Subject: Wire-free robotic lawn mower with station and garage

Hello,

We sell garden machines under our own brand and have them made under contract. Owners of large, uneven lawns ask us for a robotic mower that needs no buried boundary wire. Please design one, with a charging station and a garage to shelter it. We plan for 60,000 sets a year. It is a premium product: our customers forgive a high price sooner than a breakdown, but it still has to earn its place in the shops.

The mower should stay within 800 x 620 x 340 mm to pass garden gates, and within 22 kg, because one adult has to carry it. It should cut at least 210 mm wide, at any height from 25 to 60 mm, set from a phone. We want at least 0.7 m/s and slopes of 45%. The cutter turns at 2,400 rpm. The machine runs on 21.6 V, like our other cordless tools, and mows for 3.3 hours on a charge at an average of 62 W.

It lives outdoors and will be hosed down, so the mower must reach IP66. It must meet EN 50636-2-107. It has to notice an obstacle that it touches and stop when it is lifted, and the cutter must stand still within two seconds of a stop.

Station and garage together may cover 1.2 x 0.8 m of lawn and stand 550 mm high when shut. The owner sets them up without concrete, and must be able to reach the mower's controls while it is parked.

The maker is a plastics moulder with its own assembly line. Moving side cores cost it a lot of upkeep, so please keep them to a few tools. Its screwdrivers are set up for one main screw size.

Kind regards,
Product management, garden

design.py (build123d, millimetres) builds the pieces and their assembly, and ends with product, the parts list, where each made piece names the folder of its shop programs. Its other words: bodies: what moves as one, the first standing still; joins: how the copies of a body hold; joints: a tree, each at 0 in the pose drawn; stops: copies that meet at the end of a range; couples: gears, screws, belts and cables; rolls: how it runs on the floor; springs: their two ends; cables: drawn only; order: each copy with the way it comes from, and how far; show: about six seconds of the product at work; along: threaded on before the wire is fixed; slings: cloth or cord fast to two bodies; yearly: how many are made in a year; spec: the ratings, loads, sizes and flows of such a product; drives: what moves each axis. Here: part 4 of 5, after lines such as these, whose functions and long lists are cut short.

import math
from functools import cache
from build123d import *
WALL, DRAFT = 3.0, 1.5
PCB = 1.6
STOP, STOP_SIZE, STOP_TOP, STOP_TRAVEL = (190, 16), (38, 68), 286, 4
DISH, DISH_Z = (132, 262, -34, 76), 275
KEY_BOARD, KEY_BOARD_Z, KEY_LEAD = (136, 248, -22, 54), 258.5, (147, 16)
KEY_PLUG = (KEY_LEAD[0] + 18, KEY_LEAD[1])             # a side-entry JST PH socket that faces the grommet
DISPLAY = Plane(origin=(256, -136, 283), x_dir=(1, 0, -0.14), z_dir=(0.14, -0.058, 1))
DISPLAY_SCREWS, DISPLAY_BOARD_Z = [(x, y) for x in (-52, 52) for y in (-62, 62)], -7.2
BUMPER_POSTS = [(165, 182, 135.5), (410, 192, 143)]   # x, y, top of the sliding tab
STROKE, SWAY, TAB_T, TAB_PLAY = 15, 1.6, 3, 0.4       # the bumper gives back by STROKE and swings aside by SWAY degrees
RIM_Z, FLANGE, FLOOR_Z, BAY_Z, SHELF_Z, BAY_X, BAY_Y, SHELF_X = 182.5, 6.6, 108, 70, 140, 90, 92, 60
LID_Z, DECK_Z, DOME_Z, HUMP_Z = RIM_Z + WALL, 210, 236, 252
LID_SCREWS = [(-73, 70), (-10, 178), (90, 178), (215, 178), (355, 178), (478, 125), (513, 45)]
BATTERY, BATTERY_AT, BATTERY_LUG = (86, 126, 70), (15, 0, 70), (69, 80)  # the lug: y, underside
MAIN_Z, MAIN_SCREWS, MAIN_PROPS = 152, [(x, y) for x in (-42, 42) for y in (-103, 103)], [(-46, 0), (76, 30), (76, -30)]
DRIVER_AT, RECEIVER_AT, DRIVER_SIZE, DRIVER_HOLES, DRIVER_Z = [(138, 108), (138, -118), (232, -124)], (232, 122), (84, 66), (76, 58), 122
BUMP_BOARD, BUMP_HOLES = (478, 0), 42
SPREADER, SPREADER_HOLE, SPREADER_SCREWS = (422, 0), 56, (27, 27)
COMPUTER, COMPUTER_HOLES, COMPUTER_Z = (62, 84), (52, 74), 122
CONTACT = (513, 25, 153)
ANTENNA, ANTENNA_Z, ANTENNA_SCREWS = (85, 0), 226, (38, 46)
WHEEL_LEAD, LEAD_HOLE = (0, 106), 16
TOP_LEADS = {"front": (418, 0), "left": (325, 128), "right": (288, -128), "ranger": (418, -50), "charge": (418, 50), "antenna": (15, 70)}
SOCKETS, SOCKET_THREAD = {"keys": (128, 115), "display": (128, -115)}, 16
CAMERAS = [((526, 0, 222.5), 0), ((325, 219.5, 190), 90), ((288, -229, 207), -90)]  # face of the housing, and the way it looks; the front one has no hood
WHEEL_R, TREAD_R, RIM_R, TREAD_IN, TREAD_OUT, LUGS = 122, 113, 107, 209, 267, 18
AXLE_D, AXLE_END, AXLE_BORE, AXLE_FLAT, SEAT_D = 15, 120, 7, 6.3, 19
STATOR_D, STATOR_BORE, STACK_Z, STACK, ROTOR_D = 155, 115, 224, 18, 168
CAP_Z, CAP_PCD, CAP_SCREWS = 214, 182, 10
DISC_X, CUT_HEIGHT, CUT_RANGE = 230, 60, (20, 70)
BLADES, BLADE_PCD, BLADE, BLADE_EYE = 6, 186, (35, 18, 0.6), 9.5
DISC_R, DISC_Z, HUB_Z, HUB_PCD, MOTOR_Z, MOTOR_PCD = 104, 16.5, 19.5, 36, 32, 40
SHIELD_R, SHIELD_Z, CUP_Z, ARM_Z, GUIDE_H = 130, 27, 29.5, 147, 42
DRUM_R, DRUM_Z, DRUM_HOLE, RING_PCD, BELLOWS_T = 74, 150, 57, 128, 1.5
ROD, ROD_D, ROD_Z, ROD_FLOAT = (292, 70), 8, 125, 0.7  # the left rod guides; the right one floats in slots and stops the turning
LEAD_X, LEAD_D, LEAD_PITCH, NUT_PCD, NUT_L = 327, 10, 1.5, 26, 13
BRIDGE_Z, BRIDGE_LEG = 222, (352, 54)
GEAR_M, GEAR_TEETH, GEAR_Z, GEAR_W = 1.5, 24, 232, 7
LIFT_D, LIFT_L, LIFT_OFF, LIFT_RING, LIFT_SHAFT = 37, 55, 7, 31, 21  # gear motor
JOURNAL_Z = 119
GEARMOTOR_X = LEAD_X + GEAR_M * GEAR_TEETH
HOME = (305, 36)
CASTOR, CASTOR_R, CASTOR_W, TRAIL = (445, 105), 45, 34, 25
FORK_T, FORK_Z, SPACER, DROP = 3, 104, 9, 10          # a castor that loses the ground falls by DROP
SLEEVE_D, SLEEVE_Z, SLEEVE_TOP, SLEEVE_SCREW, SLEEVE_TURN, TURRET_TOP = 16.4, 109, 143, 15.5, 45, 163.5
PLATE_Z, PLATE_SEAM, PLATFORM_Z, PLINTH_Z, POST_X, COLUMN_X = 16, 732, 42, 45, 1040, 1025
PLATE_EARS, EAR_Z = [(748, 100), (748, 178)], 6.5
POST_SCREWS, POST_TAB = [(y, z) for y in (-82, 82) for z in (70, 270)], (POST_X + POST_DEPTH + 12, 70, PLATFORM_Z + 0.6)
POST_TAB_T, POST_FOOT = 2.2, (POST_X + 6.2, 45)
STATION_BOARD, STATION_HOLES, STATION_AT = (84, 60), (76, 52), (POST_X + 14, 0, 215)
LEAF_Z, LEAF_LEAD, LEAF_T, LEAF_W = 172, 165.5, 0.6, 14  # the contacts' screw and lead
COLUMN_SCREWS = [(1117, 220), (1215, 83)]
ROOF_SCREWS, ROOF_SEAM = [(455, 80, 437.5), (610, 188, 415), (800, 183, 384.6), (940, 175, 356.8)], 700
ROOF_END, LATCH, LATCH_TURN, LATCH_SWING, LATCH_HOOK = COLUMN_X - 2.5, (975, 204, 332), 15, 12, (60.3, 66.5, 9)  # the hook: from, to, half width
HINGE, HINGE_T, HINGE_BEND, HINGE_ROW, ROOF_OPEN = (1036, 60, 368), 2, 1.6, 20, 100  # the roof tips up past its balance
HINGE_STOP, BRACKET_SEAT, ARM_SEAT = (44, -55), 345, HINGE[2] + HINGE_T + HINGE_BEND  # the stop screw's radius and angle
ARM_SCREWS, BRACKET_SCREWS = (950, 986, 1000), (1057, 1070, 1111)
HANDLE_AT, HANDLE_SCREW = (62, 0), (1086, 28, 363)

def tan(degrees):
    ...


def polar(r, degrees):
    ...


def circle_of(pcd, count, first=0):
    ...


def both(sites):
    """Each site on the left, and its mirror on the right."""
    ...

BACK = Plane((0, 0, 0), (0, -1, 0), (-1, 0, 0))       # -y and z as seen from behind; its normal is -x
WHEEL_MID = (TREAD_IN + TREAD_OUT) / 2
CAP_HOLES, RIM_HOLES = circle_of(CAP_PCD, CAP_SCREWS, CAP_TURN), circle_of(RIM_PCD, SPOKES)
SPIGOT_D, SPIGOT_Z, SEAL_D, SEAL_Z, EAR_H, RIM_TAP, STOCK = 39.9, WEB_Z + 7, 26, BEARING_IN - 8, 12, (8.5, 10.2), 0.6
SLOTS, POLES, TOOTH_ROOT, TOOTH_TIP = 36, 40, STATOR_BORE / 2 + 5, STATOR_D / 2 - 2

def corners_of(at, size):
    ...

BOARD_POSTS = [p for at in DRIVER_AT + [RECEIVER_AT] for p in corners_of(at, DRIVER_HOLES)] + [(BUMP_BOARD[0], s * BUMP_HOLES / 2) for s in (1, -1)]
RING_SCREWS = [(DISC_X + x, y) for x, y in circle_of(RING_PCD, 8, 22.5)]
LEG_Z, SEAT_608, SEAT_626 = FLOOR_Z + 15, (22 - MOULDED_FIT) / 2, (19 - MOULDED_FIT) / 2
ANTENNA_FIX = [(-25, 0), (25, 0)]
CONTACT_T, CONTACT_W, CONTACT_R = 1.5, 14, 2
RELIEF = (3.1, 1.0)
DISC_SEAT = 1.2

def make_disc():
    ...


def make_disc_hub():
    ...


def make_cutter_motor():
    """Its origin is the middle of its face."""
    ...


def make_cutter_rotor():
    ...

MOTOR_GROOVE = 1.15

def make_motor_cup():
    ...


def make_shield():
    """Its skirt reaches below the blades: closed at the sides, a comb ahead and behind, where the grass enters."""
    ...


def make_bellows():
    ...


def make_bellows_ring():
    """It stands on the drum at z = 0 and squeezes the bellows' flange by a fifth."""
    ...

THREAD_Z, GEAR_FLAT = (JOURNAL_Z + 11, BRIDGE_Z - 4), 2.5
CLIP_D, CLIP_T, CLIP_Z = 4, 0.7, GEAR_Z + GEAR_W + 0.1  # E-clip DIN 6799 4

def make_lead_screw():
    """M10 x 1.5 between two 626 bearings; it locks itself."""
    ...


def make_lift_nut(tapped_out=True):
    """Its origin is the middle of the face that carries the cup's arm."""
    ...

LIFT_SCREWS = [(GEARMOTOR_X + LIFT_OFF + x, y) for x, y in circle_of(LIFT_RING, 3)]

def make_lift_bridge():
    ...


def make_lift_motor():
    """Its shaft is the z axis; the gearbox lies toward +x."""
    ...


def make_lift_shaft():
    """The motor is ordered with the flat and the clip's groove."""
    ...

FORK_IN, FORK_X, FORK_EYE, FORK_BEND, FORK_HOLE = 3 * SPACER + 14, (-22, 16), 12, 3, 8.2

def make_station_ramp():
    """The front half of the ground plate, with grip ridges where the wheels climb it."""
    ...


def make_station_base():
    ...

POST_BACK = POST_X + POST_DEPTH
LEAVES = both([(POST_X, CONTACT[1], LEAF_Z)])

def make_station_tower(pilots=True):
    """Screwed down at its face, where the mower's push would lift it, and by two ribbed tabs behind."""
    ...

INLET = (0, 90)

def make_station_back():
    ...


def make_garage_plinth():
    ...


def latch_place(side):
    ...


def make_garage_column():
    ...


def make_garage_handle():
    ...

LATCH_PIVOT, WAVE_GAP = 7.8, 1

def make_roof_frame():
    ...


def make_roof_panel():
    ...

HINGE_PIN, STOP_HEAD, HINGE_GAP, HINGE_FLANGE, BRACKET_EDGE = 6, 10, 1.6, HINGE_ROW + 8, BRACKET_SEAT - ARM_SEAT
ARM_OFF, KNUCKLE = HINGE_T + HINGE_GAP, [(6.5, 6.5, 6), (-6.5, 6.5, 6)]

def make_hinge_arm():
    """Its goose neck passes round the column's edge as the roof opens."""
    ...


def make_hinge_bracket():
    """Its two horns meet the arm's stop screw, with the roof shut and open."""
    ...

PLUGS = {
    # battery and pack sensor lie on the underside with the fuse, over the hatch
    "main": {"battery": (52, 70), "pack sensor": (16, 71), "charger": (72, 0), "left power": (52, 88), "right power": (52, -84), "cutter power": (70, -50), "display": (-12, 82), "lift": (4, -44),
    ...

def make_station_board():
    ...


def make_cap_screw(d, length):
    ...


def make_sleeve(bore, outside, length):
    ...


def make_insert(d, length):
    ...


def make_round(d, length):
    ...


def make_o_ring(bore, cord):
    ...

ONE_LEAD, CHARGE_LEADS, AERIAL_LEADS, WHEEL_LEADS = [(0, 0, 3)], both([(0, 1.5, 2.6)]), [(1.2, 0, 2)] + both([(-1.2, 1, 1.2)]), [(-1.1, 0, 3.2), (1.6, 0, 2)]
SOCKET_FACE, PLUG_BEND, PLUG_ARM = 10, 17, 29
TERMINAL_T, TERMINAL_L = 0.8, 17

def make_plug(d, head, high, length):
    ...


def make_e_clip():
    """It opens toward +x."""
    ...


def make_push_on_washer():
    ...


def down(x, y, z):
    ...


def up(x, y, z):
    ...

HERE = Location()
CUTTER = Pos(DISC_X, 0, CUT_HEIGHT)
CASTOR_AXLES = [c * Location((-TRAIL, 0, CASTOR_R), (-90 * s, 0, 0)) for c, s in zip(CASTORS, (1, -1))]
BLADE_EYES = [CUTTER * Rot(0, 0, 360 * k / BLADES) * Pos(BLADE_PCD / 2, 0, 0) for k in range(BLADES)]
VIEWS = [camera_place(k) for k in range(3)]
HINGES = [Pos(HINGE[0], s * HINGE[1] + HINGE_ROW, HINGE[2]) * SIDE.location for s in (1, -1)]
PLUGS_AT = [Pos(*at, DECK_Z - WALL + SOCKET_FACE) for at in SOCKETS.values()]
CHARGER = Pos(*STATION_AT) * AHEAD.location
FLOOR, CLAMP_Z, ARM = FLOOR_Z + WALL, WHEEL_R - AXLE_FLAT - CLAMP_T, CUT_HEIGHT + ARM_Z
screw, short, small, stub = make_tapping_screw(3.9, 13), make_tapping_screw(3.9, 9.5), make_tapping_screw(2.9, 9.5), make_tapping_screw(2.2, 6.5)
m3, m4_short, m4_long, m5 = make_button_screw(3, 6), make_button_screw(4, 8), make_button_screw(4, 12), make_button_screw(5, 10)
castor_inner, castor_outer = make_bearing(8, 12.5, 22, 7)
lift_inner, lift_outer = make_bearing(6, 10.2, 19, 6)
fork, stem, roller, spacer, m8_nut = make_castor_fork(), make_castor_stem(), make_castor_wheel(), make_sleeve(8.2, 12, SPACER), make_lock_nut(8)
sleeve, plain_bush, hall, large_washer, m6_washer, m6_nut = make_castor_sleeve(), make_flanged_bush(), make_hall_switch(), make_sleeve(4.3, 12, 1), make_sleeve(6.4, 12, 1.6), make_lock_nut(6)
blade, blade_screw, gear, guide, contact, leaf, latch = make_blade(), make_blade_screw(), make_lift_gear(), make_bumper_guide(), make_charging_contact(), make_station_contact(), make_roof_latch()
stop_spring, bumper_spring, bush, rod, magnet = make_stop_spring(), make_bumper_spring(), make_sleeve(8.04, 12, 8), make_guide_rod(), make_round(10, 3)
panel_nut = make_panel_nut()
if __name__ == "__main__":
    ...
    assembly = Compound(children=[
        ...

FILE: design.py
        *[a * Pos(0, 0, z) * castor_outer for a in CASTOR_AXLES for z in (SPACER / 2, -SPACER / 2 - 7)],  # Castor bearing outer ring
        *[a * Pos(0, 0, z) * spacer for a in CASTOR_AXLES for z in (-SPACER / 2, SPACER / 2 + 7, -FORK_IN / 2)],  # Castor spacer
        *[a * down(0, 0, FORK_IN / 2 + FORK_T) * make_cap_screw(8, 60) for a in CASTOR_AXLES],  # Castor bolt
        *[a * up(0, 0, -FORK_IN / 2 - FORK_T) * m8_nut for a in CASTOR_AXLES],  # Castor nut

        CUTTER * make_motor_cup(),  # Motor cup-1
        CUTTER * Pos(0, 0, MOTOR_Z - MOTOR_GROOVE / 2) * make_o_ring(48, 1.5),  # Motor O-ring-1
        CUTTER * Pos(0, 0, MOTOR_Z) * make_cutter_motor(),  # Cutter motor-1
        CUTTER * Pos(0, 0, MOTOR_Z) * make_cutter_rotor(),  # Cutter motor rotor-1
        CUTTER * make_shield(),  # Blade shield-1
        *[CUTTER * up(x, y, SHIELD_Z) * m4_long for x, y in circle_of(MOTOR_PCD, 4, 45)],  # Motor screw
        CUTTER * make_disc_hub(),  # Disc hub-1
        CUTTER * up(0, 0, HUB_Z) * m6_washer,  # Hub washer-1
        CUTTER * up(0, 0, HUB_Z - 1.6) * m6_nut,  # Hub nut-1
        CUTTER * make_disc(),  # Cutting disc-1
        *[CUTTER * up(x, y, DISC_Z - WALL) * m4_short for x, y in circle_of(HUB_PCD, 3)],  # Disc screw
        *[e * up(0, 0, DISC_SEAT) * make_insert(4, 6) for e in BLADE_EYES],  # Blade insert
        *[e * Pos(0, 0, 0.05) * blade for e in BLADE_EYES],  # Blade
        *[e * Pos(0, 0, DISC_SEAT) * blade_screw for e in BLADE_EYES],  # Blade screw
        CUTTER * make_bellows(),  # Bellows-1
        Pos(DISC_X, 0, DRUM_Z) * make_bellows_ring(),  # Bellows ring-1
        *[down(x, y, DRUM_Z + 3.8) * screw for x, y in RING_SCREWS],  # Ring screw
        *[Pos(x, y, FLOOR) * rod for x, y in both([ROD])],  # Guide rod
        *[Pos(*ROD, z) * bush for z in (ARM - GUIDE_H, ARM - 8)],  # Guide bush
        Pos(LEAD_X, 0, 0) * make_lead_screw(),  # Lead screw-1
        Pos(LEAD_X, 0, ARM - WALL) * make_lift_nut(),  # Lift nut-1
        *[down(LEAD_X, s * NUT_PCD / 2, ARM) * small for s in (1, -1)],  # Lift nut screw
        *[Pos(LEAD_X, 0, z) * lift_inner for z in (JOURNAL_Z, BRIDGE_Z)],  # Lift bearing inner ring
        *[Pos(LEAD_X, 0, z) * lift_outer for z in (JOURNAL_Z, BRIDGE_Z)],  # Lift bearing outer ring
        HERE * make_lift_bridge(),  # Lift bridge-1
        *[down(x, y, LEG_Z + WALL) * screw for x, y in both([BRIDGE_LEG])],  # Bridge screw
        Pos(GEARMOTOR_X, 0, BRIDGE_Z) * make_lift_motor(),  # Lift motor-1
        Location((GEARMOTOR_X, 0, BRIDGE_Z), (0, 0, 180 / GEAR_TEETH)) * make_lift_shaft(),  # Lift motor shaft-1
        *[down(x, y, BRIDGE_Z + WALL) * m3 for x, y in LIFT_SCREWS],  # Lift motor screw
        *[Location((x, 0, GEAR_Z), (0, 0, turn)) * gear for x, turn in ((LEAD_X, 0), (GEARMOTOR_X, 180 / GEAR_TEETH))],  # Lift gear
        *[Pos(x, 0, CLIP_Z) * make_e_clip() for x in (LEAD_X, GEARMOTOR_X)],  # Gear clip
        Pos(*HOME, BRIDGE_Z) * hall,  # Home sensor-1
        Pos(*HOME, ARM - 3) * make_round(6, 3),  # Home magnet-1

        HERE * make_station_ramp(),  # Station ramp-1
        HERE * make_station_base(),  # Station base-1
        *[up(x, y, EAR_Z - WALL) * small for x, y in both(PLATE_EARS)],  # Ramp screw
        HERE * make_station_tower(),  # Station tower-1
        HERE * make_station_back(),  # Station back-1
        *[BACK.location * up(y, z, -POST_X - 19) * screw for y, z in POST_SCREWS],  # Station back screw
        BACK.location * up(*INLET, -POST_BACK - 3) * make_plug(12, 17, 3, 16),  # Supply inlet-1
        BACK.location * down(*INLET, -POST_BACK - 0.2) * panel_nut,  # Inlet nut-1
        *[Pos(*at) * leaf for at in LEAVES],  # Station contact
        *[BACK.location * down(-y, z, LEAF_T - x) * small for x, y, z in LEAVES],  # Station contact screw
        *[down(x, y, z + POST_TAB_T) * screw for x, y, z in both([POST_TAB])],  # Station tower screw
        *[up(x, y, PLATFORM_Z - WALL) * screw for x, y in both([POST_FOOT])],  # Station tower screw
        CHARGER * make_station_board(),  # Station board-1
        *[CHARGER * down(x, y, PCB) * small for x, y in corners_of((0, 0), STATION_HOLES)],  # Station board screw
        HERE * make_garage_plinth(),  # Garage plinth-1
        HERE * make_garage_column(),  # Garage column-1
        *[up(x, y, PLINTH_Z - WALL) * screw for x, y in both(COLUMN_SCREWS)],  # Column screw
        HERE * make_garage_handle(),  # Garage handle-1
        *[up(x, y, z - WALL) * small for x, y, z in both([HANDLE_SCREW])],  # Handle screw
        HERE * make_roof_frame(),  # Roof frame-1
        HERE * make_roof_panel(),  # Roof panel-1
        *[up(x, y, z - WALL) * screw for x, y, z in both(ROOF_SCREWS)],  # Roof screw
        *[h * make_hinge_bracket() for h in HINGES],  # Hinge bracket
        *[h * Pos(0, 0, HINGE_T) * m6_washer for h in HINGES],  # Hinge washer
        *[h * Pos(0, 0, ARM_OFF) * make_hinge_arm() for h in HINGES],  # Hinge arm
        *[h * up(0, 0, 0) * make_plug(HINGE_PIN, 10, 2, 12) for h in HINGES],  # Hinge pin
        *[h * Pos(0, 0, ARM_OFF + HINGE_T + 0.1) * make_push_on_washer() for h in HINGES],  # Hinge pin clip
        *[h * up(*polar(*HINGE_STOP), ARM_OFF) * make_cap_screw(6, 12) for h in HINGES],  # Hinge stop screw
        *[h * Pos(*polar(*HINGE_STOP), ARM_OFF + HINGE_T) * m6_nut for h in HINGES],  # Hinge stop nut
        *[up(x, s * HINGE[1], ARM_SEAT - HINGE_T) * screw for x in ARM_SCREWS for s in (1, -1)],  # Roof arm screw
        *[up(x, s * HINGE[1], BRACKET_SEAT - HINGE_T) * screw for x in BRACKET_SCREWS for s in (1, -1)],  # Hinge bracket screw
        *[latch_place(s) * latch for s in (1, -1)],  # Roof latch
        *[latch_place(s) * make_sleeve(8.4, 16, WAVE_GAP) for s in (1, -1)],  # Latch spring washer
        *[latch_place(s) * up(0, 0, -WALL) * large_washer for s in (1, -1)],  # Latch washer
        *[latch_place(s) * up(0, 0, -WALL - 1) * screw for s in (1, -1)],  # Latch screw
    ])


# ---- The product
def n(name, *numbers):
    return [f"{name}-{k}" for k in numbers or (1,)]


def many(name, last, first=1):
    return n(name, *range(first, last + 1))


def made(material, finish, **more):
    return {"material": material, "finish": finish, **more}


def thread(male, d, pitch, start, end):
    return {"male": male, "d": d, "pitch": pitch, "from": list(start), "to": list(end)}


def unit(name, material, finish, grams, **more):
    return {"bought": name, "material": material, "finish": finish, "grams": grams, **more}


GREY, DARK, BLACK, ORANGE, INNER = "#6b6866 plastic", "#38393b plastic", "#141416 plastic", "#f4561c plastic", "#2b2c2e plastic"
MADE = {
    "Chassis tub": made("PC-ABS", INNER), "Chassis lid": made("PC-ABS", INNER), "Lid seal": made("foam", "white rubber"),
    "Battery hatch": made("PC-ABS", INNER), "Hatch gasket": made("foam", "black rubber"),
    "Main board": made("FR4", "green"), "Motor board": made("FR4", "green"), "Bumper sensor board": made("FR4", "green"), "Key board": made("FR4", "green"), "Display board": made("FR4", "black"),
    "Station board": made("FR4", "green"), "Key housing": made("PC-ABS", INNER), "Key cover": made("PC-ABS", INNER),
    "Heat spreader": made("aluminium A380", "aluminium"), "Charging contact": made("brass C260", "nickel"),
    "Camera housing": made("ASA", BLACK), "Camera bracket": made("ASA", BLACK), "Antenna ground plate": made("galvanised steel DX51D", "zinc steel"),
    "Upper shell": made("ASA", GREY), "Nose cover": made("ASA", GREY), "Bay cover": made("ASA", GREY),
    "Left fender": made("ASA", "#5a5a5d plastic"), "Right fender": made("ASA", "#5a5a5d plastic"), "Rain sensor cover": made("ASA", "#55524f plastic"),
    "Rear panel": made("PP", DARK), "Badge plate": made("ASA", BLACK), "Top panel": made("PC-ABS", "#1d1d20 plastic"),
    "Light bar": made("PC", "#d9dbe0 plastic"), "Front sensor window": made("PC", BLACK),
    "Stop button": made("ASA", "#e8322c plastic"), "Stop spring": made("stainless steel 304", "stainless steel"), "Keypad": made("silicone", "black rubber"),
    "Display tower": made("ASA", DARK), "Light guide": made("PC", "#1f35e0 plastic"), "Display window": made("PC", BLACK),
    "Bumper": made("PP", ORANGE), "Bumper guide": made("acetal (POM)", BLACK), "Bumper carrier": made("acetal (POM)", BLACK), "Bumper spring": made("stainless steel 304", "stainless steel"),
    "Axle": made("steel C45", "zinc steel"), "Stator carrier": made("aluminium A380", "aluminium"),
    "Hub shell": made("aluminium A380", "#2b2c2e paint", threads=[thread(False, 4, 0.7, (x, y, CAP_Z), (x, y, CAP_Z + EAR_H)) for x, y in CAP_HOLES]),
    "Hub cap": made("aluminium A380", "#2b2c2e paint"), "Rim": made("PP-GF30", "#45484b plastic"), "Tread": made("TPU", ORANGE), "Wheel cover": made("ASA", DARK),
    "Axle saddle": made("aluminium A380", "aluminium"), "Axle clamp": made("structural steel S355", "zinc steel"),
    "Castor fork": made("structural steel S355", "zinc steel"), "Castor stem": made("stainless steel 304", "stainless steel"), "Castor sleeve": made("PA6-GF30", INNER), "Castor wheel": made("PA6", INNER),
    "Motor cup": made("PA6-GF30", INNER), "Blade shield": made("PP-GF30", INNER), "Disc hub": made("aluminium 6061-T6", "aluminium"), "Cutting disc": made("PA6-GF30", BLACK),
    "Blade": made("stainless steel 420", "stainless steel"), "Blade screw": made("stainless steel 304", "stainless steel", threads=[thread(True, 4, 0.7, (0, 0, RELIEF[1]), (0, 0, 5.5))]),
    "Bellows": made("rubber EPDM", "black rubber"), "Bellows ring": made("PA6-GF30", INNER),
    "Lead screw": made("stainless steel 304", "stainless steel", threads=[thread(True, LEAD_D, LEAD_PITCH, (0, 0, THREAD_Z[0]), (0, 0, THREAD_Z[1]))]),
    "Lift nut": made("acetal (POM)", "white plastic", threads=[thread(False, LEAD_D, LEAD_PITCH, (0, 0, -NUT_L), (0, 0, WALL))]),
    "Lift bridge": made("PA6-GF30", INNER), "Lift gear": made("acetal (POM)", "white plastic"),
    "Station ramp": made("PP", "#55514f plastic"), "Station base": made("PP", "#55514f plastic"), "Station tower": made("ASA", "#0c0c0d plastic"), "Station back": made("ASA", BLACK),
    "Station contact": made("phosphor bronze", "nickel", flexible=True), "Garage plinth": made("PP", "#55514f plastic"), "Garage column": made("PP", "#55514f plastic", inside=BLACK),
    "Garage handle": made("ASA", "#f47a24 plastic"), "Roof frame": made("PP", "#55514f plastic"), "Roof panel": made("PP", "#454342 plastic"), "Roof latch": made("ASA", ORANGE),
    "Hinge arm": made("structural steel S355", "zinc steel"), "Hinge bracket": made("structural steel S355", "zinc steel")}
HUB_MOTOR = "frameless outer-rotor torque motor 168 x 18, air gap 155, 21.6 V, 8 N m, 16 N m peak, Hall sensors as encoder"
CUTTER_MOTOR, LIFT_MOTOR = "brushless motor 58 x 70, 24 V 63 W, 3000 rpm, 0.2 N m, sealed shaft, Hall sensors as encoder", "sealed DC gear motor 37 x 68, 24 V 0.4 A, 100 rpm, 0.35 N m, Hall encoder, suppressed"
# The sealing washers that come with the vent and the supply inlet are left out
# Machine screws without a lock nut carry a locking patch, and the hub caps are bedded in silicone sealant
STANDARD = {
    "TAPPING 3.9x13": ["Lid screw", "Hatch screw", "Battery screw", "Spreader screw", "Sensor screw", "Fender screw", "Shell screw", "Rear screw", "Panel screw", "Tower screw", "Guide screw", "Wheel cover screw",
                       "Ring screw", "Bridge screw", "Station back screw", "Station tower screw", "Column screw", "Roof screw", "Roof arm screw", "Latch screw",
                       "Contact screw", "Sleeve screw", "Hinge bracket screw"],
    "TAPPING 3.9x9.5": ["Ground plate screw"], "TAPPING 2.2x6.5": ["Display screw"],
    "TAPPING 2.9x9.5": ["Board screw", "Computer screw", "Camera screw", "Key board screw", "Lift nut screw", "Badge screw", "Handle screw", "Station contact screw", "Ramp screw",
                        "Key housing screw", "Station board screw"],
    "ISO7380 M3x6": ["Antenna screw", "Lift motor screw"], "ISO7380 M4x8": ["Disc screw"], "ISO7380 M4x12": ["Hub cap screw", "Motor screw"], "ISO7380 M5x10": ["Rim screw"],
    "ISO4762 M5x35": ["Saddle screw"], "ISO4762 M8x60": ["Castor bolt"], "ISO7040 M8": ["Stem nut", "Castor nut"], "ISO7040 M6": ["Hub nut", "Hinge stop nut"], "ISO7089 M6": ["Hub washer", "Hinge washer"],
    "ISO4035 M12x1.5": ["Vent nut", "Inlet nut"], "ISO4762 M6x12": ["Hinge stop screw"], "DIN6799 4": ["Gear clip"],
    "INSERT M5x8": ["Saddle insert"], "INSERT M4x6": ["Blade insert"], "MAGNET 6x3": ["Home magnet"], "MAGNET 10x3": ["Stop magnet", "Bumper magnet"], "ORING 61x2": ["Spreader O-ring"], "ORING 48x1.5": ["Motor O-ring"],
    "BEARING 6002 2RS": ["Hub bearing inner ring", "Hub bearing outer ring"], "BEARING 626 2RS": ["Lift bearing inner ring", "Lift bearing outer ring"],
    "BEARING 608 2RS": ["Castor bearing inner ring", "Castor bearing outer ring"]}
BOUGHT = {
    "Hub motor stator": unit(HUB_MOTOR, "laminated silicon steel", "steel", 745), "Hub motor windings": unit(HUB_MOTOR, "copper", "copper", 415),
    "Hub motor rotor": unit(HUB_MOTOR, "steel ring with neodymium magnets", "nickel", 440),
    "Cutter motor": unit(CUTTER_MOTOR, "steel", "black paint", 510, threads=[thread(False, 4, 0.7, (x, y, 0), (x, y, 8)) for x, y in circle_of(MOTOR_PCD, 4, 45)]),
    "Cutter motor rotor": unit(CUTTER_MOTOR, "steel", "steel", 30, threads=[thread(True, 6, 1, (0, 0, -12), (0, 0, -22))]),
    "Lift motor": unit(LIFT_MOTOR, "steel", "zinc steel", 170, threads=[thread(False, 3, 0.5, (LIFT_OFF + x, y, 0), (LIFT_OFF + x, y, -4)) for x, y in circle_of(LIFT_RING, 3)]),
    "Lift motor shaft": unit(LIFT_MOTOR, "steel", "steel", 7),
    "Battery": unit("lithium-ion battery pack 21.6 V 10 Ah, 216 Wh, with protection board, fuse and thermistor", "cells in PC-ABS", "#23415f plastic", 1600),
    "Vision computer": unit("vision computer module 5 V 6 W, three camera inputs", "FR4", "green", 45), "RTK receiver": unit("RTK receiver and radio module 5 V 1.5 W (LTE, Wi-Fi, 868 MHz)", "FR4", "green", 48),
    "RTK antenna": unit("multi-band GNSS antenna 90 x 24.4, IP67", "ceramic in ASA", BLACK, 130, threads=[thread(False, 3, 0.5, (x, y, 0), (x, y, 7)) for x, y in ANTENNA_FIX]),

    "Camera": unit("wide-angle camera module 24 x 24, 120 degrees, IP67", "aluminium", "black paint", 18), "Camera window": unit("coated glass 57 x 19.5 x 1.1", "glass", "#8d9598 glass", 3),
    "Time-of-flight sensor": unit("time-of-flight range sensor 5 V, 90 degrees, IP67", "PC", BLACK, 6),
    **{name: unit("Hall switch 3.3 V, 10 mT, potted, 14 x 10 x 4.5", "PBT", BLACK, 2) for name in ("Home sensor", "Wheel drop sensor")},
    **{name: unit(f"cable grommet for a 16 mm hole, 3 mm panel, IP67, moulded onto {leads}", "rubber EPDM", "black rubber", 1.8)
       for name, leads in (("Grommet", "one lead"), ("Charge grommet", "two like leads"), ("Antenna grommet", "three leads"), ("Wheel grommet", "a thick and a thin lead"))},
    "Lid socket": unit("circular connector M12 A, 8 pins, panel, rear mount, IP67, with seal and leads", "brass", "nickel", 18,
                       threads=[thread(True, SOCKET_THREAD, 1.5, (0, 0, 0), (0, 0, SOCKET_FACE)), thread(False, 12, 1, (0, 0, 1), (0, 0, SOCKET_FACE))]),
    "Socket nut": unit("panel nut M16 x 1.5, 19 across flats", "brass", "nickel", 2.8, threads=[thread(False, SOCKET_THREAD, 1.5, (0, 0, 0), (0, 0, 3))]),
    "Lid plug": unit("circular cable plug M12 A, 8 pins, angled, moulded on, IP67", "PA6", BLACK, 12, threads=[thread(True, 12, 1, (0, 0, 0), (0, 0, -8.5))]),
    "Ring terminal": unit("crimp ring terminal M4, 1.5-2.5 mm2", "copper, tinned", "tin", 0.8),
    "Axle plug": unit("sealing insert for a 7 mm bore, two holes", "rubber EPDM", "black rubber", 0.4),
    "Axle bush": unit("push-in cable bush for an 8 mm hole, bore 7, 5 long", "rubber EPDM", "black rubber", 0.1),
    "Vent": unit("screw-in membrane vent M12 x 1.5, IP67", "PA6", BLACK, 2, threads=[thread(True, 12, 1.5, (0, 0, 0), (0, 0, -11))]),
    "Rain electrode": unit("stainless grooved drive stud 3 x 10", "stainless steel 304", "stainless steel", 0.8), "Shaft seal": unit("rotary shaft seal 15 x 26 x 7, type A, nbr", "rubber NBR", "black rubber", 5),
    "Latch washer": unit("large washer ISO 7093 M4, stainless", "stainless steel 304", "stainless steel", 0.8), "Castor spacer": unit("spacer sleeve 12 x 8.2 x 9, stainless", "stainless steel 304", "stainless steel", 4.3),
    "Swivel bush": unit("flanged plain bush 8 x 10 x 7.5, flange 15, plastic", "filled pa6 with solid lubricant", "dark grey plastic", 0.45),
    "Stem magnet": unit("neodymium pot magnet 12 x 5 with M4 x 8 stud", "steel", "nickel", 5, threads=[thread(True, 4, 0.7, (0, 0, 0), (0, 0, -8))]),
    "Latch spring washer": unit("wave spring washer 8.4 x 16 x 0.2, three waves, free height 2.2, 20 N at 1, stainless", "stainless spring steel 301", "stainless steel", 0.25),
    "Hinge pin": unit("clevis pin ISO2341 A 6 x 12, zinc-plated", "free-cutting steel", "zinc steel", 3.8), "Hinge pin clip": unit("push-on retaining washer 6 mm, stainless", "stainless steel 304", "stainless steel", 0.2),
    "Guide rod": unit("hardened and ground shaft 8 h6 x 114", "hardened shaft steel", "steel", 45), "Guide bush": unit("sintered bronze bush 8 x 12 x 8", "sintered bronze", "bronze", 3.4),
    "Supply inlet": unit("panel DC inlet M12 x 1.5, 25.2 V 7 A, IP67", "PA6", BLACK, 9, threads=[thread(True, 12, 1.5, (0, 0, 0), (0, 0, -16))])}

X, Y, UP = [1, 0, 0], [0, 1, 0], [0, 0, 1]
REAR, RIGHT, DOWN = [-1, 0, 0], [0, -1, 0], [0, 0, -1]


def put(copies, way=None, travel=30):
    return {"put": copies, "from": list(way), "travel": travel} if way else {"put": copies}


def group(name, *steps):
    return {"group": name, "steps": list(steps)}


def rings(name, k):
    return n(f"{name} inner ring", k) + n(f"{name} outer ring", k)


def wheel_order(k, side):
    out, back = [0, 3 - 2 * k, 0], [0, 2 * k - 3, 0]
    return [group(f"{side} cap", put(n("Hub cap", k)), put(n("Shaft seal", k), out), put(rings("Hub bearing", 2 * k - 1), out)),
            group(f"{side} shell", put(n("Hub shell", k)), put(rings("Hub bearing", 2 * k), back, 50), put(n("Hub motor rotor", k), back, 40)),
            group(f"{side} drive", put(n("Axle", k)), put(n("Axle bush", k), DOWN, 12), put(n("Stator carrier", k), out, 40), put(n("Hub motor stator", k) + n("Hub motor windings", k), out, 45), put([f"@{side} cap"], back, 110),
                  put([f"@{side} shell"], out, 50), put(many("Hub cap screw", CAP_SCREWS * k, CAP_SCREWS * (k - 1) + 1), back, 20), put(n("Rim", k), out, 60), put(many("Rim screw", 5 * k, 5 * k - 4), out, 20),
                  put(n("Tread", k), out, 65), put(n("Wheel cover", k), out), put(many("Wheel cover screw", 5 * k, 5 * k - 4), back, 60), put(n("Axle plug", k), back, 15))]


def castor_order(k, side):
    out, back = [0, 3 - 2 * k, 0], [0, 2 * k - 3, 0]
    return [group(f"{side} roller", put(n("Castor wheel", k)), put(rings("Castor bearing", 2 * k - 1), out), put(n("Castor spacer", 3 * k - 2), back), put(rings("Castor bearing", 2 * k), back),
                  put(n("Castor spacer", 3 * k - 1), out), put(n("Castor spacer", 3 * k), back)),
            group(f"{side} sleeve", put(n("Castor sleeve", k)), put(n("Swivel bush", 2 * k - 1), DOWN), put(n("Swivel bush", 2 * k), UP), put(n("Castor stem", k), DOWN, 60), put(n("Stem magnet", k), UP))]


def fork_order(k, side):
    out, back = [0, 3 - 2 * k, 0], [0, 2 * k - 3, 0]
    return [put(n("Castor fork", k), DOWN), put(n("Stem nut", k), DOWN, 70), put([f"@{side} roller"], DOWN, 70), put(n("Castor bolt", k), out, 65), put(n("Castor nut", k), back, 20)]


def hinge_order(k):
    return group(f"hinge {k}", put(n("Hinge arm", k)), put(n("Hinge stop screw", k), Y), put(n("Hinge stop nut", k), RIGHT), put(n("Hinge washer", k), Y), put(n("Hinge bracket", k), UP, 60),
                 put(n("Hinge pin", k), Y), put(n("Hinge pin clip", k), RIGHT))


def camera_order(k):
    way = [round(v, 3) for v in (*polar(1, CAMERAS[k - 1][1]), 0)]
    back = [-v for v in way]
    holder = [put(n("Camera housing", k - 1)), put(n("Camera window", k - 1), way, 15)] if k > 1 else [put(n("Camera bracket"))]
    return group(f"camera {k}", *holder, put(n("Camera", k), back), put(n("Camera screw", 2 * k - 1, 2 * k), back, 20))


FACE, UNDER = [round(v, 4) for v in DISPLAY.z_dir], [round(-v, 4) for v in DISPLAY.z_dir]
SIDES, LID_GROMMETS = ((1, "left"), (2, "right")), many("Grommet", 4) + n("Charge grommet") + n("Antenna grommet")
ORDER = [
    *[step for k, side in SIDES for step in wheel_order(k, side) + castor_order(k, side)], *[camera_order(k) for k in (1, 2, 3)],
    group("cutter", put(n("Motor cup")), put(n("Guide bush", 1), DOWN), put(n("Guide bush", 2), UP), put(n("Home magnet"), UP), put(n("Lift nut"), DOWN), put(many("Lift nut screw", 2), UP),
          put(n("Lead screw"), UP, 100), put(n("Motor O-ring"), UP, 125), put(n("Cutter motor") + n("Cutter motor rotor"), UP, 145)),
    group("bridge", put(n("Lift bridge")), put(rings("Lift bearing", 2), DOWN), put(n("Lift motor") + n("Lift motor shaft"), DOWN, 130), put(many("Lift motor screw", 3), UP), put(n("Home sensor"), DOWN)),
    group("disc", put(n("Cutting disc")), put(many("Blade insert", BLADES), DOWN), put(many("Blade", BLADES), DOWN), put(many("Blade screw", BLADES), DOWN)),
    group("spreader", put(n("Heat spreader")), put(n("Spreader O-ring"), DOWN)),
    group("antenna", put(n("Antenna ground plate")), put(n("RTK antenna"), UP), put(many("Antenna screw", 2), DOWN)),
    group("lid", put(n("Chassis lid")), put(LID_GROMMETS, UP), put(n("Vent"), UP), put(n("Vent nut"), DOWN), put(many("Lid socket", 2), DOWN), put(many("Socket nut", 2), UP),
          put(["@camera 1", "@camera 2", "@camera 3", "Time-of-flight sensor-1"], UP, 90), put(many("Sensor screw", 7), UP), put(["@antenna"], UP, 40), put(many("Ground plate screw", 4), UP)),
    group("key cover", put(n("Key cover")), put(n("Grommet", 5), DOWN)),
    group("keys", put(n("Key housing")), put(n("Key board"), DOWN), put(many("Key board screw", 4), DOWN), put(["@key cover"], DOWN), put(n("Keypad"), UP)),
    group("screen", put(n("Light guide")), put(n("Display window"), FACE), put(n("Display board"), UNDER), put(many("Display screw", 4), UNDER)),
    group("tower", put(n("Display tower")), put(["@screen"], FACE)),
    group("stop", put(n("Stop button")), put(n("Stop magnet"), DOWN)),
    group("top", put(n("Top panel")), put(n("Light bar"), UP), put(n("Front sensor window"), DOWN, 50), put(many("Panel screw", 2), DOWN), put(["@stop"], DOWN, 40),
          put(many("Stop spring", 2), DOWN), put(["@keys"], DOWN), put(many("Key housing screw", 4), DOWN), put(n("Upper shell"), DOWN, 90), put(many("Panel screw", 10, 3), DOWN),
          {"put": ["@tower"], "path": [[0, 0, 20], [0, -220, 0]]}, put(many("Tower screw", 4), DOWN)),
    group("rear", put(n("Rear panel")), put(n("Badge plate"), REAR), put(many("Badge screw", 2), X)),
    group("bumper", put(n("Bumper")), put(n("Bumper magnet"), UP, 60)),
    group("hatch", put(n("Battery hatch")), put(n("Hatch gasket"), UP), put(n("Battery"), UP), put(many("Battery screw", 2), UP, 70)),
    put(n("Chassis tub")), put(many("Saddle insert", 8), DOWN), put(many("Wheel grommet", 2), UP, 50),
    put(["@left sleeve", "@right sleeve"], DOWN, 80), put(many("Sleeve screw", 4), DOWN, 20), put(many("Wheel drop sensor", 2), UP), *[step for k, side in SIDES for step in fork_order(k, side)],
    put(many("Axle saddle", 2), DOWN, 80), put(["@left drive", "@right drive"], DOWN, 80), put(many("Axle clamp", 2), DOWN, 60), put(many("Saddle screw", 8), DOWN, 80),
    put(["@spreader"], UP, 100), put(many("Spreader screw", 4), UP, 80), put(n("Vision computer"), UP, 70), put(many("Computer screw", 4), UP, 70),
    put(n("Bellows"), UP, 100), put(n("Bellows ring"), UP, 40), put(many("Ring screw", 8), UP, 45), put(rings("Lift bearing", 1), UP, 70), put(many("Guide rod", 2), UP, 80),
    put(["@cutter"], UP, 165), put(["@bridge"], UP, 125), put(many("Bridge screw", 2), UP, 125), put(n("Lift gear", 1), UP), put(n("Lift gear", 2), UP), put(many("Gear clip", 2), REAR, 15),
    put(n("Blade shield"), DOWN, 100), put(many("Motor screw", 4), DOWN, 40), put(n("Disc hub"), DOWN), put(n("Hub washer"), DOWN), put(n("Hub nut"), DOWN),
    put(n("Main board") + many("Motor board", 3) + n("RTK receiver") + n("Bumper sensor board"), UP, 130), put(many("Board screw", len(BOARD_POSTS + MAIN_SCREWS + MAIN_PROPS)), UP, 70),
    put(n("Lid seal"), UP, 70), put(["@lid"], UP, 80), put(many("Lid screw", 2 * len(LID_SCREWS)), UP), put(many("Lid plug", 2), UP),
    put(many("Charging contact", 2), DOWN), put(many("Ring terminal", 2), DOWN), put(many("Contact screw", 2), DOWN),
    put(n("Rain sensor cover") + n("Left fender") + n("Right fender"), UP, 50), put(many("Rain electrode", 2), UP), put(many("Fender screw", 6), DOWN, 70),
    put(["@rear"], REAR, 100), put(many("Rear screw", 4), DOWN, 40),
    put(n("Nose cover"), UP, 110), put(["@top"], UP, 180), put(n("Bay cover"), UP, 70), put(many("Shell screw", 8), DOWN, 90), put(many("Shell screw", 10, 9), UP, 70),
    put(["@bumper"], DOWN, 160), put(many("Bumper guide", 2) + many("Bumper carrier", 2), DOWN, 80), put(many("Bumper spring", 2), DOWN, 80), put(many("Guide screw", 4), DOWN, 80),
    put(["@disc"], DOWN, 90), put(many("Disc screw", 3), DOWN), put(["@hatch"], DOWN, 100), put(many("Hatch screw", 4), DOWN),
    group("back", put(n("Station back")), put(n("Supply inlet"), X), put(n("Inlet nut"), REAR)),
    group("post", put(n("Station tower")), put(many("Station contact", 2), UP), put(many("Station contact screw", 2), REAR),
          put(n("Station board"), X, 60), put(many("Station board screw", 4), X, 60), put(["@back"], X, 60), put(many("Station back screw", 4), X, 60)),
    hinge_order(1), hinge_order(2),
    group("roof", put(n("Roof frame")), put(n("Roof panel"), UP, 130), put(many("Roof screw", 8), DOWN), put(["@hinge 1", "@hinge 2"], DOWN, 80), put(many("Roof arm screw", 6), DOWN)),
    group("garage", put(n("Garage column")), put(n("Garage handle"), UP), put(many("Handle screw", 2), DOWN), put(n("Garage plinth"), DOWN), put(many("Column screw", 4), DOWN, 60),
          put(["@roof"], REAR, 110), put(many("Hinge bracket screw", 6), DOWN),
          put(many("Latch spring washer", 2), DOWN), put(many("Roof latch", 2), DOWN, 60), put(many("Latch washer", 2), DOWN, 60), put(many("Latch screw", 2), DOWN, 60)),
    group("station", put(n("Station ramp")), put(n("Station base"), UP, 50), put(many("Ramp screw", 4), DOWN), put(["@post"], UP), put(many("Station tower screw", 2), UP), put(many("Station tower screw", 4, 3), DOWN, 60),
          put(["@garage"], UP, 320)),
    put(["@station"], X, 400)]

ROOF_PARTS = (n("Roof frame") + n("Roof panel") + many("Roof screw", 8) + many("Roof arm screw", 6) + many("Hinge arm", 2) + many("Hinge stop screw", 2) + many("Hinge stop nut", 2)
              + many("Latch spring washer", 2) + many("Latch washer", 2) + many("Latch screw", 2))
STATION = [c for g in ORDER if g.get("group") in ("back", "post", "hinge 1", "hinge 2", "garage", "station") for step in g["steps"] for c in step["put"] if c[0] != "@" and c not in ROOF_PARTS + many("Roof latch", 2)]
BODIES = {"chassis": [],
          "carrier": n("Motor cup") + n("Motor O-ring") + n("Cutter motor") + n("Blade shield") + many("Motor screw", 4) + many("Guide bush", 2) + n("Lift nut") + many("Lift nut screw", 2) + n("Home magnet"),
          "disc": n("Cutter motor rotor") + n("Disc hub") + n("Hub washer") + n("Hub nut") + n("Cutting disc") + many("Disc screw", 3) + many("Blade insert", BLADES) + many("Blade screw", BLADES),
          **{f"blade {k}": n("Blade", k) for k in range(1, BLADES + 1)},
          "lead screw": n("Lead screw") + n("Lift gear", 1) + n("Gear clip", 1) + many("Lift bearing inner ring", 2), "lift motor": n("Lift motor shaft") + n("Lift gear", 2) + n("Gear clip", 2),
          "bumper": n("Bumper") + n("Bumper magnet"), "stop button": n("Stop button") + n("Stop magnet"), "station": STATION, "roof": ROOF_PARTS}
JOINS = [*[[c, "Chassis tub-1", "press"] for c in many("Saddle insert", 8) + many("Guide rod", 2) + n("Lift bearing outer ring") + many("Wheel grommet", 2)],
         *[[c, "Chassis lid-1", "press"] for c in LID_GROMMETS],
         *[[c, "Motor cup-1", "glue"] for c in many("Guide bush", 2)], *[[c, "Cutting disc-1", "press"] for c in many("Blade insert", BLADES)],
         *[[c, "Rain sensor cover-1", "press"] for c in many("Rain electrode", 2)], *[[c, "Lead screw-1", "press"] for c in many("Lift bearing inner ring", 2)],
         ["Lift bearing outer ring-2", "Lift bridge-1", "press"],
         *[[f"Camera window-{k}", f"Camera housing-{k}", "glue"] for k in (1, 2)],
         *[[f"{a}-1", f"{b}-1", "glue"] for a, b in (("Home magnet", "Motor cup"), ("Home sensor", "Lift bridge"), ("Stop magnet", "Stop button"), ("Light bar", "Top panel"),
                                                      ("Light bar", "Front sensor window"), ("Display window", "Light guide"), ("Light guide", "Display tower"))],
         ["Bumper magnet-1", "Bumper-1", "press"], ["Key cover-1", "Key housing-1", "weld"], ["Grommet-5", "Key cover-1", "press"]]
JOINTS = [{"name": "height", "type": "slide", "on": "chassis", "moves": "carrier", "at": [ROD[0], 0, ARM], "axis": UP, "range": [h - CUT_HEIGHT for h in CUT_RANGE]},
          {"name": "disc", "type": "hinge", "on": "carrier", "moves": "disc", "at": [DISC_X, 0, CUT_HEIGHT + MOTOR_Z], "axis": UP},
          *[{"name": f"blade {k}", "type": "hinge", "on": "disc", "moves": f"blade {k}", "at": list(eye.position), "axis": UP} for k, eye in enumerate(BLADE_EYES, 1)],
          {"name": "lead screw", "type": "hinge", "on": "chassis", "moves": "lead screw", "at": [LEAD_X, 0, BRIDGE_Z], "axis": UP},
          {"name": "lift motor", "type": "hinge", "on": "chassis", "moves": "lift motor", "at": [GEARMOTOR_X, 0, BRIDGE_Z], "axis": UP},
          # A blow on a flank swings the bumper about one rear guide and draws the other back, which is a turn about their middle after part of the stroke
          {"name": "bumper", "type": "turn-slide", "on": "chassis", "moves": "bumper", "at": [BUMPER_POSTS[0][0], 0, BUMPER_POSTS[0][2]], "axis": REAR, "about": UP,
           "range": {"slide": [0, STROKE], "turn": [-SWAY, SWAY]}, "after": {"bumper.slide": STROKE / 2}},
          {"name": "stop button", "type": "slide", "on": "chassis", "moves": "stop button", "at": [*STOP, DISH_Z], "axis": DOWN, "range": [0, STOP_TRAVEL]},
          # The mower drives away from the station. Plate and garage are not joined to each other: the owner pegs each to the lawn through its wells.
          # The 14 nylon ground pegs 10 x 180 that are packed with them are left out
          {"name": "station", "type": "slide", "on": "chassis", "moves": "station", "at": [PLATE_SEAM, 0, PLATE_Z], "axis": X, "range": [0, 900], "loose": True},
          {"name": "roof", "type": "hinge", "on": "station", "moves": "roof", "at": [HINGE[0], 0, HINGE[2]], "axis": Y, "range": [0, ROOF_OPEN], "holds_by": "hand",
           "after": {"left latch": LATCH_SWING, "right latch": LATCH_SWING}}]
for k, side in SIDES:
    s, pair = 3 - 2 * k, (2 * k - 1, 2 * k)
    BODIES[f"{side} wheel"] = (n("Hub shell", k) + n("Hub cap", k) + n("Hub motor rotor", k) + n("Hub bearing outer ring", *pair) + n("Shaft seal", k) + many("Hub cap screw", CAP_SCREWS * k, CAP_SCREWS * (k - 1) + 1) + n("Rim", k)
                               + many("Rim screw", 5 * k, 5 * k - 4) + n("Tread", k) + n("Wheel cover", k) + many("Wheel cover screw", 5 * k, 5 * k - 4))
    BODIES[f"{side} fork"] = (n("Castor fork", k) + n("Castor stem", k) + n("Stem nut", k) + n("Stem magnet", k)
                              + n("Castor bearing inner ring", *pair) + many("Castor spacer", 3 * k, 3 * k - 2) + n("Castor bolt", k) + n("Castor nut", k))
    BODIES[f"{side} castor"] = n("Castor wheel", k) + n("Castor bearing outer ring", *pair)
    JOINS += [[f"{a}-{k}", f"{b}-{k}", how] for a, b, how in (("Stator carrier", "Axle", "press"), ("Axle plug", "Axle", "press"), ("Axle bush", "Axle", "press"), ("Hub motor stator", "Stator carrier", "glue"), ("Hub motor rotor", "Hub shell", "glue"), ("Shaft seal", "Hub cap", "press"))]
    BODIES[f"{side} latch"] = n("Roof latch", k)
    JOINS += [[f"Swivel bush-{j}", f"Castor sleeve-{k}", "press"] for j in pair] + [[f"Wheel drop sensor-{k}", "Chassis tub-1", "glue"], [f"Hinge pin clip-{k}", f"Hinge pin-{k}", "press"]]
    JOINS += [[f"Hub bearing outer ring-{j}", f"{seat}-{k}", "press"] for j, seat in zip(pair, ("Hub cap", "Hub shell"))]
    JOINS += [[f"{ring_name}-{j}", f"{seat}-{k}", "press"] for j in pair for ring_name, seat in (("Hub bearing inner ring", "Axle"), ("Castor bearing outer ring", "Castor wheel"))]
    JOINTS += [{"name": f"{side} wheel", "type": "hinge", "on": "chassis", "moves": f"{side} wheel", "at": [0, s * WHEEL_MID, WHEEL_R], "axis": Y},
               {"name": f"{side} swivel", "type": "turn-slide", "on": "chassis", "moves": f"{side} fork", "at": [CASTOR[0], s * CASTOR[1], FLOOR_Z], "axis": UP,
                "range": {"slide": [-DROP, 0], "turn": [-180, 180]}, "holds_by": "load"},
               {"name": f"{side} latch", "type": "hinge", "on": "roof", "moves": f"{side} latch", "at": [LATCH[0], s * LATCH[1], LATCH[2]], "axis": [0, 0, -s], "range": [0, LATCH_SWING],
                "holds_by": [f"Latch spring washer-{k}", f"Roof latch-{k}"]},
               {"name": f"{side} castor", "type": "hinge", "on": f"{side} fork", "moves": f"{side} castor", "at": [CASTOR[0] - TRAIL, s * CASTOR[1], CASTOR_R], "axis": Y}]


# ---- Harness
# Each lead ends in the mate of its board's socket; these plugs and the ties are left out, simplified. The hub motors' leads are threaded through the axle before their plugs are crimped on.
# The lid's leads have a loop that lets it stand 150 above the tub while they are plugged in; the top's two leads then plug into the lid, and the battery's through the hatch.
def lead(d, corners, finish="black rubber", body="chassis"):
    """A cable along the corners, each rounded to a little over three diameters."""
    points, through = [Vector(*c) for c in corners], []
    ways = [(b - a).normalized() for a, b in zip(points, points[1:])]
    for k, p in enumerate(points):
        before, after = ways[max(k - 1, 0)], ways[min(k, len(ways) - 1)]
        back = 3.15 * d * tan(before.get_angle(after) / 2)
        through += [(p - before * back, before), (p + after * back, after)] if back > 0.01 else [(p, after)]
    return {"d": d, "finish": finish, "through": [[body, [round(v, 2) for v in p], [round(v, 3) for v in way]] for p, way in through]}


def arch(start, z, *places):
    """From start to the level z, along it over the places, and on to the last of them."""
    return [start, (*start[:2], z), *[(*p[:2], z) for p in places], places[-1]]


def via(grommet, inside, outside, aside=(0, 0)):
    """One arch under the lid and one over it, joined through a grommet."""
    hole = (TOP_LEADS[grommet][0] + aside[0], TOP_LEADS[grommet][1] + aside[1], DECK_Z)
    return arch(*inside, hole)[:-1] + arch(hole, *outside)[1:]


def on_main(plug, aside=0):
    return PLUGS["main"][plug][0], PLUGS["main"][plug][1] + aside, MAIN_Z + PCB


def on_driver(k, plug):
    return *(a + b for a, b in zip(DRIVER_AT[k], PLUGS["driver"][plug])), DRIVER_Z + PCB


def on_computer(x, y):
    return SPREADER[0] + x, y, COMPUTER_Z + 7


def wheel_lead(k, plug, hole, over, out, aside, level):
    """From the windings, up between cap and carrier, through the bush, along the axle's bore, through its plug and in through the shelf."""
    s, gap, (below, _, d) = 1 - 2 * k, STACK_Z - 7.8, hole
    ring = [(aside, s * (STACK_Z - 5.5), WHEEL_R - TOOTH_ROOT - 5), (aside, s * gap, WHEEL_R - TOOTH_ROOT), (aside, s * gap, WHEEL_R - 48), (0, s * (STACK_Z + out), WHEEL_R - 24), (0, s * (STACK_Z + out), WHEEL_R + over)]
    bore = [(0, s * (STACK_Z - 25), WHEEL_R + over), (0, s * (AXLE_END + 25), WHEEL_R - below)]
    return lead(d, ring + bore + arch((0, s * (WHEEL_LEAD[1] + below), WHEEL_R - below), level, on_driver(k, plug)))


def cutter_lead(plug, d, x):
    """Out of the cup and over its rim; from there it hangs in a bow to the motor board."""
    z, (px, py, pz) = ARM + 5, on_driver(2, plug)
    cable = lead(d, [(x, 0, CUT_HEIGHT + MOTOR_Z + 75), (x, 0, z), (x, -44, z)], body="carrier")
    cable["through"] += lead(d, [(px, py, pz + 14), (px, py, pz)])["through"]
    return cable


def contact_lead(s, finish):
    """Under the lid to its grommet, over the shelf, and down past the rim to its ring terminal."""
    (x, y, z), over, lane = CONTACT, LID_Z + 14, 57
    end = (x, s * (y + TERMINAL_L), z - CONTACT_T - 2.3)
    across = [(x, lane, over)] if s > 0 else [(472, lane - 3, over), (472, -lane + 4, over), (497, -lane + 4, over), (x, -lane, over)]
    inside = (on_main("charger", 2.5 * s), 192, (130, 40 + 3 * s), (190, 100 + 1.5 * s), (400, 100 + 1.5 * s))
    return lead(2.6, via("charge", inside, (221, (448, lane - 1.5 + 1.5 * s, over)), (0, 1.5 * s)) + across + [(x, s * lane, end[2]), end], finish)


def camera_lead(k, grommet, y, level, loop, *outside):
    hole = (*TOP_LEADS[grommet], DECK_Z)
    return lead(3, arch(on_computer(25, y), level, *loop, hole)[:-1] + [(*hole[:2], 222), *outside, tuple((VIEWS[k] * Pos(-29, 0, outside[-1][2] - CAMERAS[k][0][2])).position)])


def battery_lead(d, y, x, socket, finish):
    """From the pack round a loop in the bay, which lets it come out of the hatch, to its socket under the main board."""
    top, low, (px, py) = BATTERY_AT[2] + BATTERY[2] + 3, 98, socket
    return lead(d, [(BATTERY_AT[0] + 34, y, top), (x, y, top), (x, -48, top), (x, -48, low), (x, py, low), (min(px, x - 24), py, low), (px, py, low + 30), (px, py, MAIN_Z)], finish)


def top_lead(k, *corners):
    """From a plug on the lid, round a loop that lets the top be lifted off."""
    return lead(3, [tuple((PLUGS_AT[k] * Pos(PLUG_ARM, 0, PLUG_BEND)).position), *corners])


def on_station(plug, aside):
    return tuple((CHARGER * Pos(PLUGS["station"][plug][0], PLUGS["station"][plug][1] + aside, PCB)).position)


def station_leads(s, finish):
    """From the inlet to the board, and from the board to a contact, on whose back it is soldered."""
    (x, y0, z0), (_, y1, z1), high = on_station("supply", 2.5 * s), on_station("contacts", 2.5 * s), POST_BACK - 9 + 2 * s
    return [lead(2.4, [(POST_BACK - 13, 1.5 * s, INLET[1]), (POST_X + 22, 1.5 * s, INLET[1]), (POST_X + 22, 1.5 * s, 130), (high, y0 - 8, 150), (high, y0, z0), (x, y0, z0)], finish, "station"),
            lead(2.4, [(x, y1, z1), (high, y1, z1), (high, s * CONTACT[1], LEAF_LEAD), (POST_X, s * CONTACT[1], LEAF_LEAD)], finish, "station")]


# Rails. PACK: the battery, 21.6 V (25.2 full), through a 20 A fuse to VBAT; its thermistor has a lead of its own.
#   Charging, 7 A: the station's board keeps its contacts dead until a probing pulse finds the mower's resistor, and opens again when the current ends or is too high.
#   In the mower it passes a 10 A fuse, a switch, a diode and a shunt; the controller reads contact voltage, current and thermistor, stops the wheels on contact, and ends the charge.
#   The mains adapter at the far end of the station's cord, which limits that current, and the reference antenna are left out
#   LEFT, RIGHT, CUTTER: VBAT through one switch each, 5 A lasting and 10 A peak.  +5V: step-down converter from VBAT, 3 A.  +3V3: regulator from +5V, 0.3 A.
#   The power key or the station starts the converter and the controller keeps it on; switched off, the mower draws under 0.1 mA and no drive has power.
# Hub motors and cutter motor: one motor board each (three half bridges), by a phase lead and a Hall lead; each board has a power lead and a bus lead from the main board.
#   A board without power shorts its motor's windings by a relay, so that the mower can only creep on a slope. Lift motor and its encoder: the main board's bridge on CUTTER, limited to 0.53 A, by the lift lead.
# Stop button: two Hall sensors on the key board, by the keys lead; wheel drop sensors: one over each castor, by a lead each. The button, or both castors falling, clears a latch in each of two channels,
#   which only the OK key sets again. One drops RUN on the bus leads, on which the motors brake; the other opens the three switches two seconds later and so cuts the drives.
#   On a slope the controller keeps LEFT and RIGHT alive by a train of pulses, for as long as it finds the wheels held still. Tilt is told by its inertial sensor.
# Main board's other inputs, each by its own lead: keys, three bumper sensors, home sensor, rain electrodes, RTK receiver (antenna by coaxial lead), vision computer (three cameras, range sensor).
#   Its outputs: display and sounder. There is no fan.
DISPLAY_PLUG = tuple(DISPLAY.from_local_coords((*PLUGS["display"]["main"], DISPLAY_BOARD_Z - PCB)))
RED, (BATTERY_X, BATTERY_Y) = "red rubber", PLUGS["main"]["battery"]
CABLES = [
    battery_lead(3.6, -4, 62, (BATTERY_X - 3.6, BATTERY_Y - 1.9), RED), battery_lead(3.6, 0, 66, (BATTERY_X + 3.6, BATTERY_Y + 1.9), "black rubber"), battery_lead(2, 4, 69.5, PLUGS["main"]["pack sensor"], "black rubber"),
    contact_lead(1, RED), contact_lead(-1, "black rubber"),
    *[lead(4.4, arch(on_main(f"{name} power"), 181, *way, on_driver(k, "power")), RED) for k, name, way in ((0, "left", []), (1, "right", []), (2, "cutter", [(140, -78)]))],
    *[lead(2.6, arch(on_main(f"{name} bus"), z, *way, on_driver(k, "bus"))) for k, name, z, way in ((0, "left", 176, [(40, 70)]), (1, "right", 176, []), (2, "cutter", 186, [(110, -102)]))],
    *[wheel_lead(k, *wires) for k in (0, 1) for wires in (("phases", WHEEL_LEADS[0], 1.8, 1.7, 2, 172), ("halls", WHEEL_LEADS[1], -0.9, -1, -2, 167))],
    cutter_lead("phases", 3.6, DISC_X - 16.5), cutter_lead("halls", 2, DISC_X - 13),
    lead(3.4, arch(on_main("lift"), 191, (120, -60), (200, -104), (GEARMOTOR_X + 17, -104), (GEARMOTOR_X + 17, -50, 160)) + [(GEARMOTOR_X + 17, -7.5, 160)]),
    lead(2, arch(on_main("home"), 177, (140, 70), (255, 81, BRIDGE_Z - 2)) + [(255, HOME[1], BRIDGE_Z - 2), (HOME[0] - 7, HOME[1], BRIDGE_Z - 2)]),
    *[lead(2, arch(on_main(f"{side} drop"), 168, (-26, s * 130), (90, s * 142), (410, s * 142))[:-1] + [(425, s * CASTOR[1], TURRET_TOP + 2.2), (CASTOR[0] - 7, s * CASTOR[1], TURRET_TOP + 2.2)])
      for s, side in ((1, "left"), (-1, "right"))],
    lead(3.4, arch(on_main("bumper"), 172, (100, 50), (190, 112), (380, 112), (430, 60), (*(a + b for a, b in zip(BUMP_BOARD, PLUGS["bumper"]["main"])), DRIVER_Z + PCB))),
    lead(3, arch(on_main("receiver"), 187, (RECEIVER_AT[0], RECEIVER_AT[1] - 27, DRIVER_Z + 8))),
    lead(3.4, arch(on_main("computer"), 182, (60, 36), (200, 104), (SPREADER[0] - 25, 104), on_computer(-25, 0))),
    lead(3, arch(on_main("keys"), 184, (-30, 50), (-30, 120), (*SOCKETS["keys"], DECK_Z - WALL - 9))),
    lead(3, arch(on_main("display"), 184, (-38, 40), (-38, -100), (*SOCKETS["display"], DECK_Z - WALL - 9))),
    top_lead(0, (330, 115, 234), (330, 145, 226), (100, 145, 226), (100, 80, 226), (KEY_LEAD[0], 66, 222), (*KEY_LEAD, 222), (*KEY_LEAD, KEY_BOARD_Z - PCB - 3), (*KEY_PLUG, KEY_BOARD_Z - PCB)),
    top_lead(1, (260, -115, 234), (260, -145, 226), (180, -145, 222), (180, -125, 222), (*DISPLAY_PLUG[:2], 244), DISPLAY_PLUG),
    lead(2, via("antenna", ((RECEIVER_AT[0] - 14, RECEIVER_AT[1] + 26, DRIVER_Z + 6), 194, (290, 135), (290, 118), (60, 130)), (216.5, (30, 20), (*ANTENNA, ANTENNA_Z - 3)), (1.2, 0))),
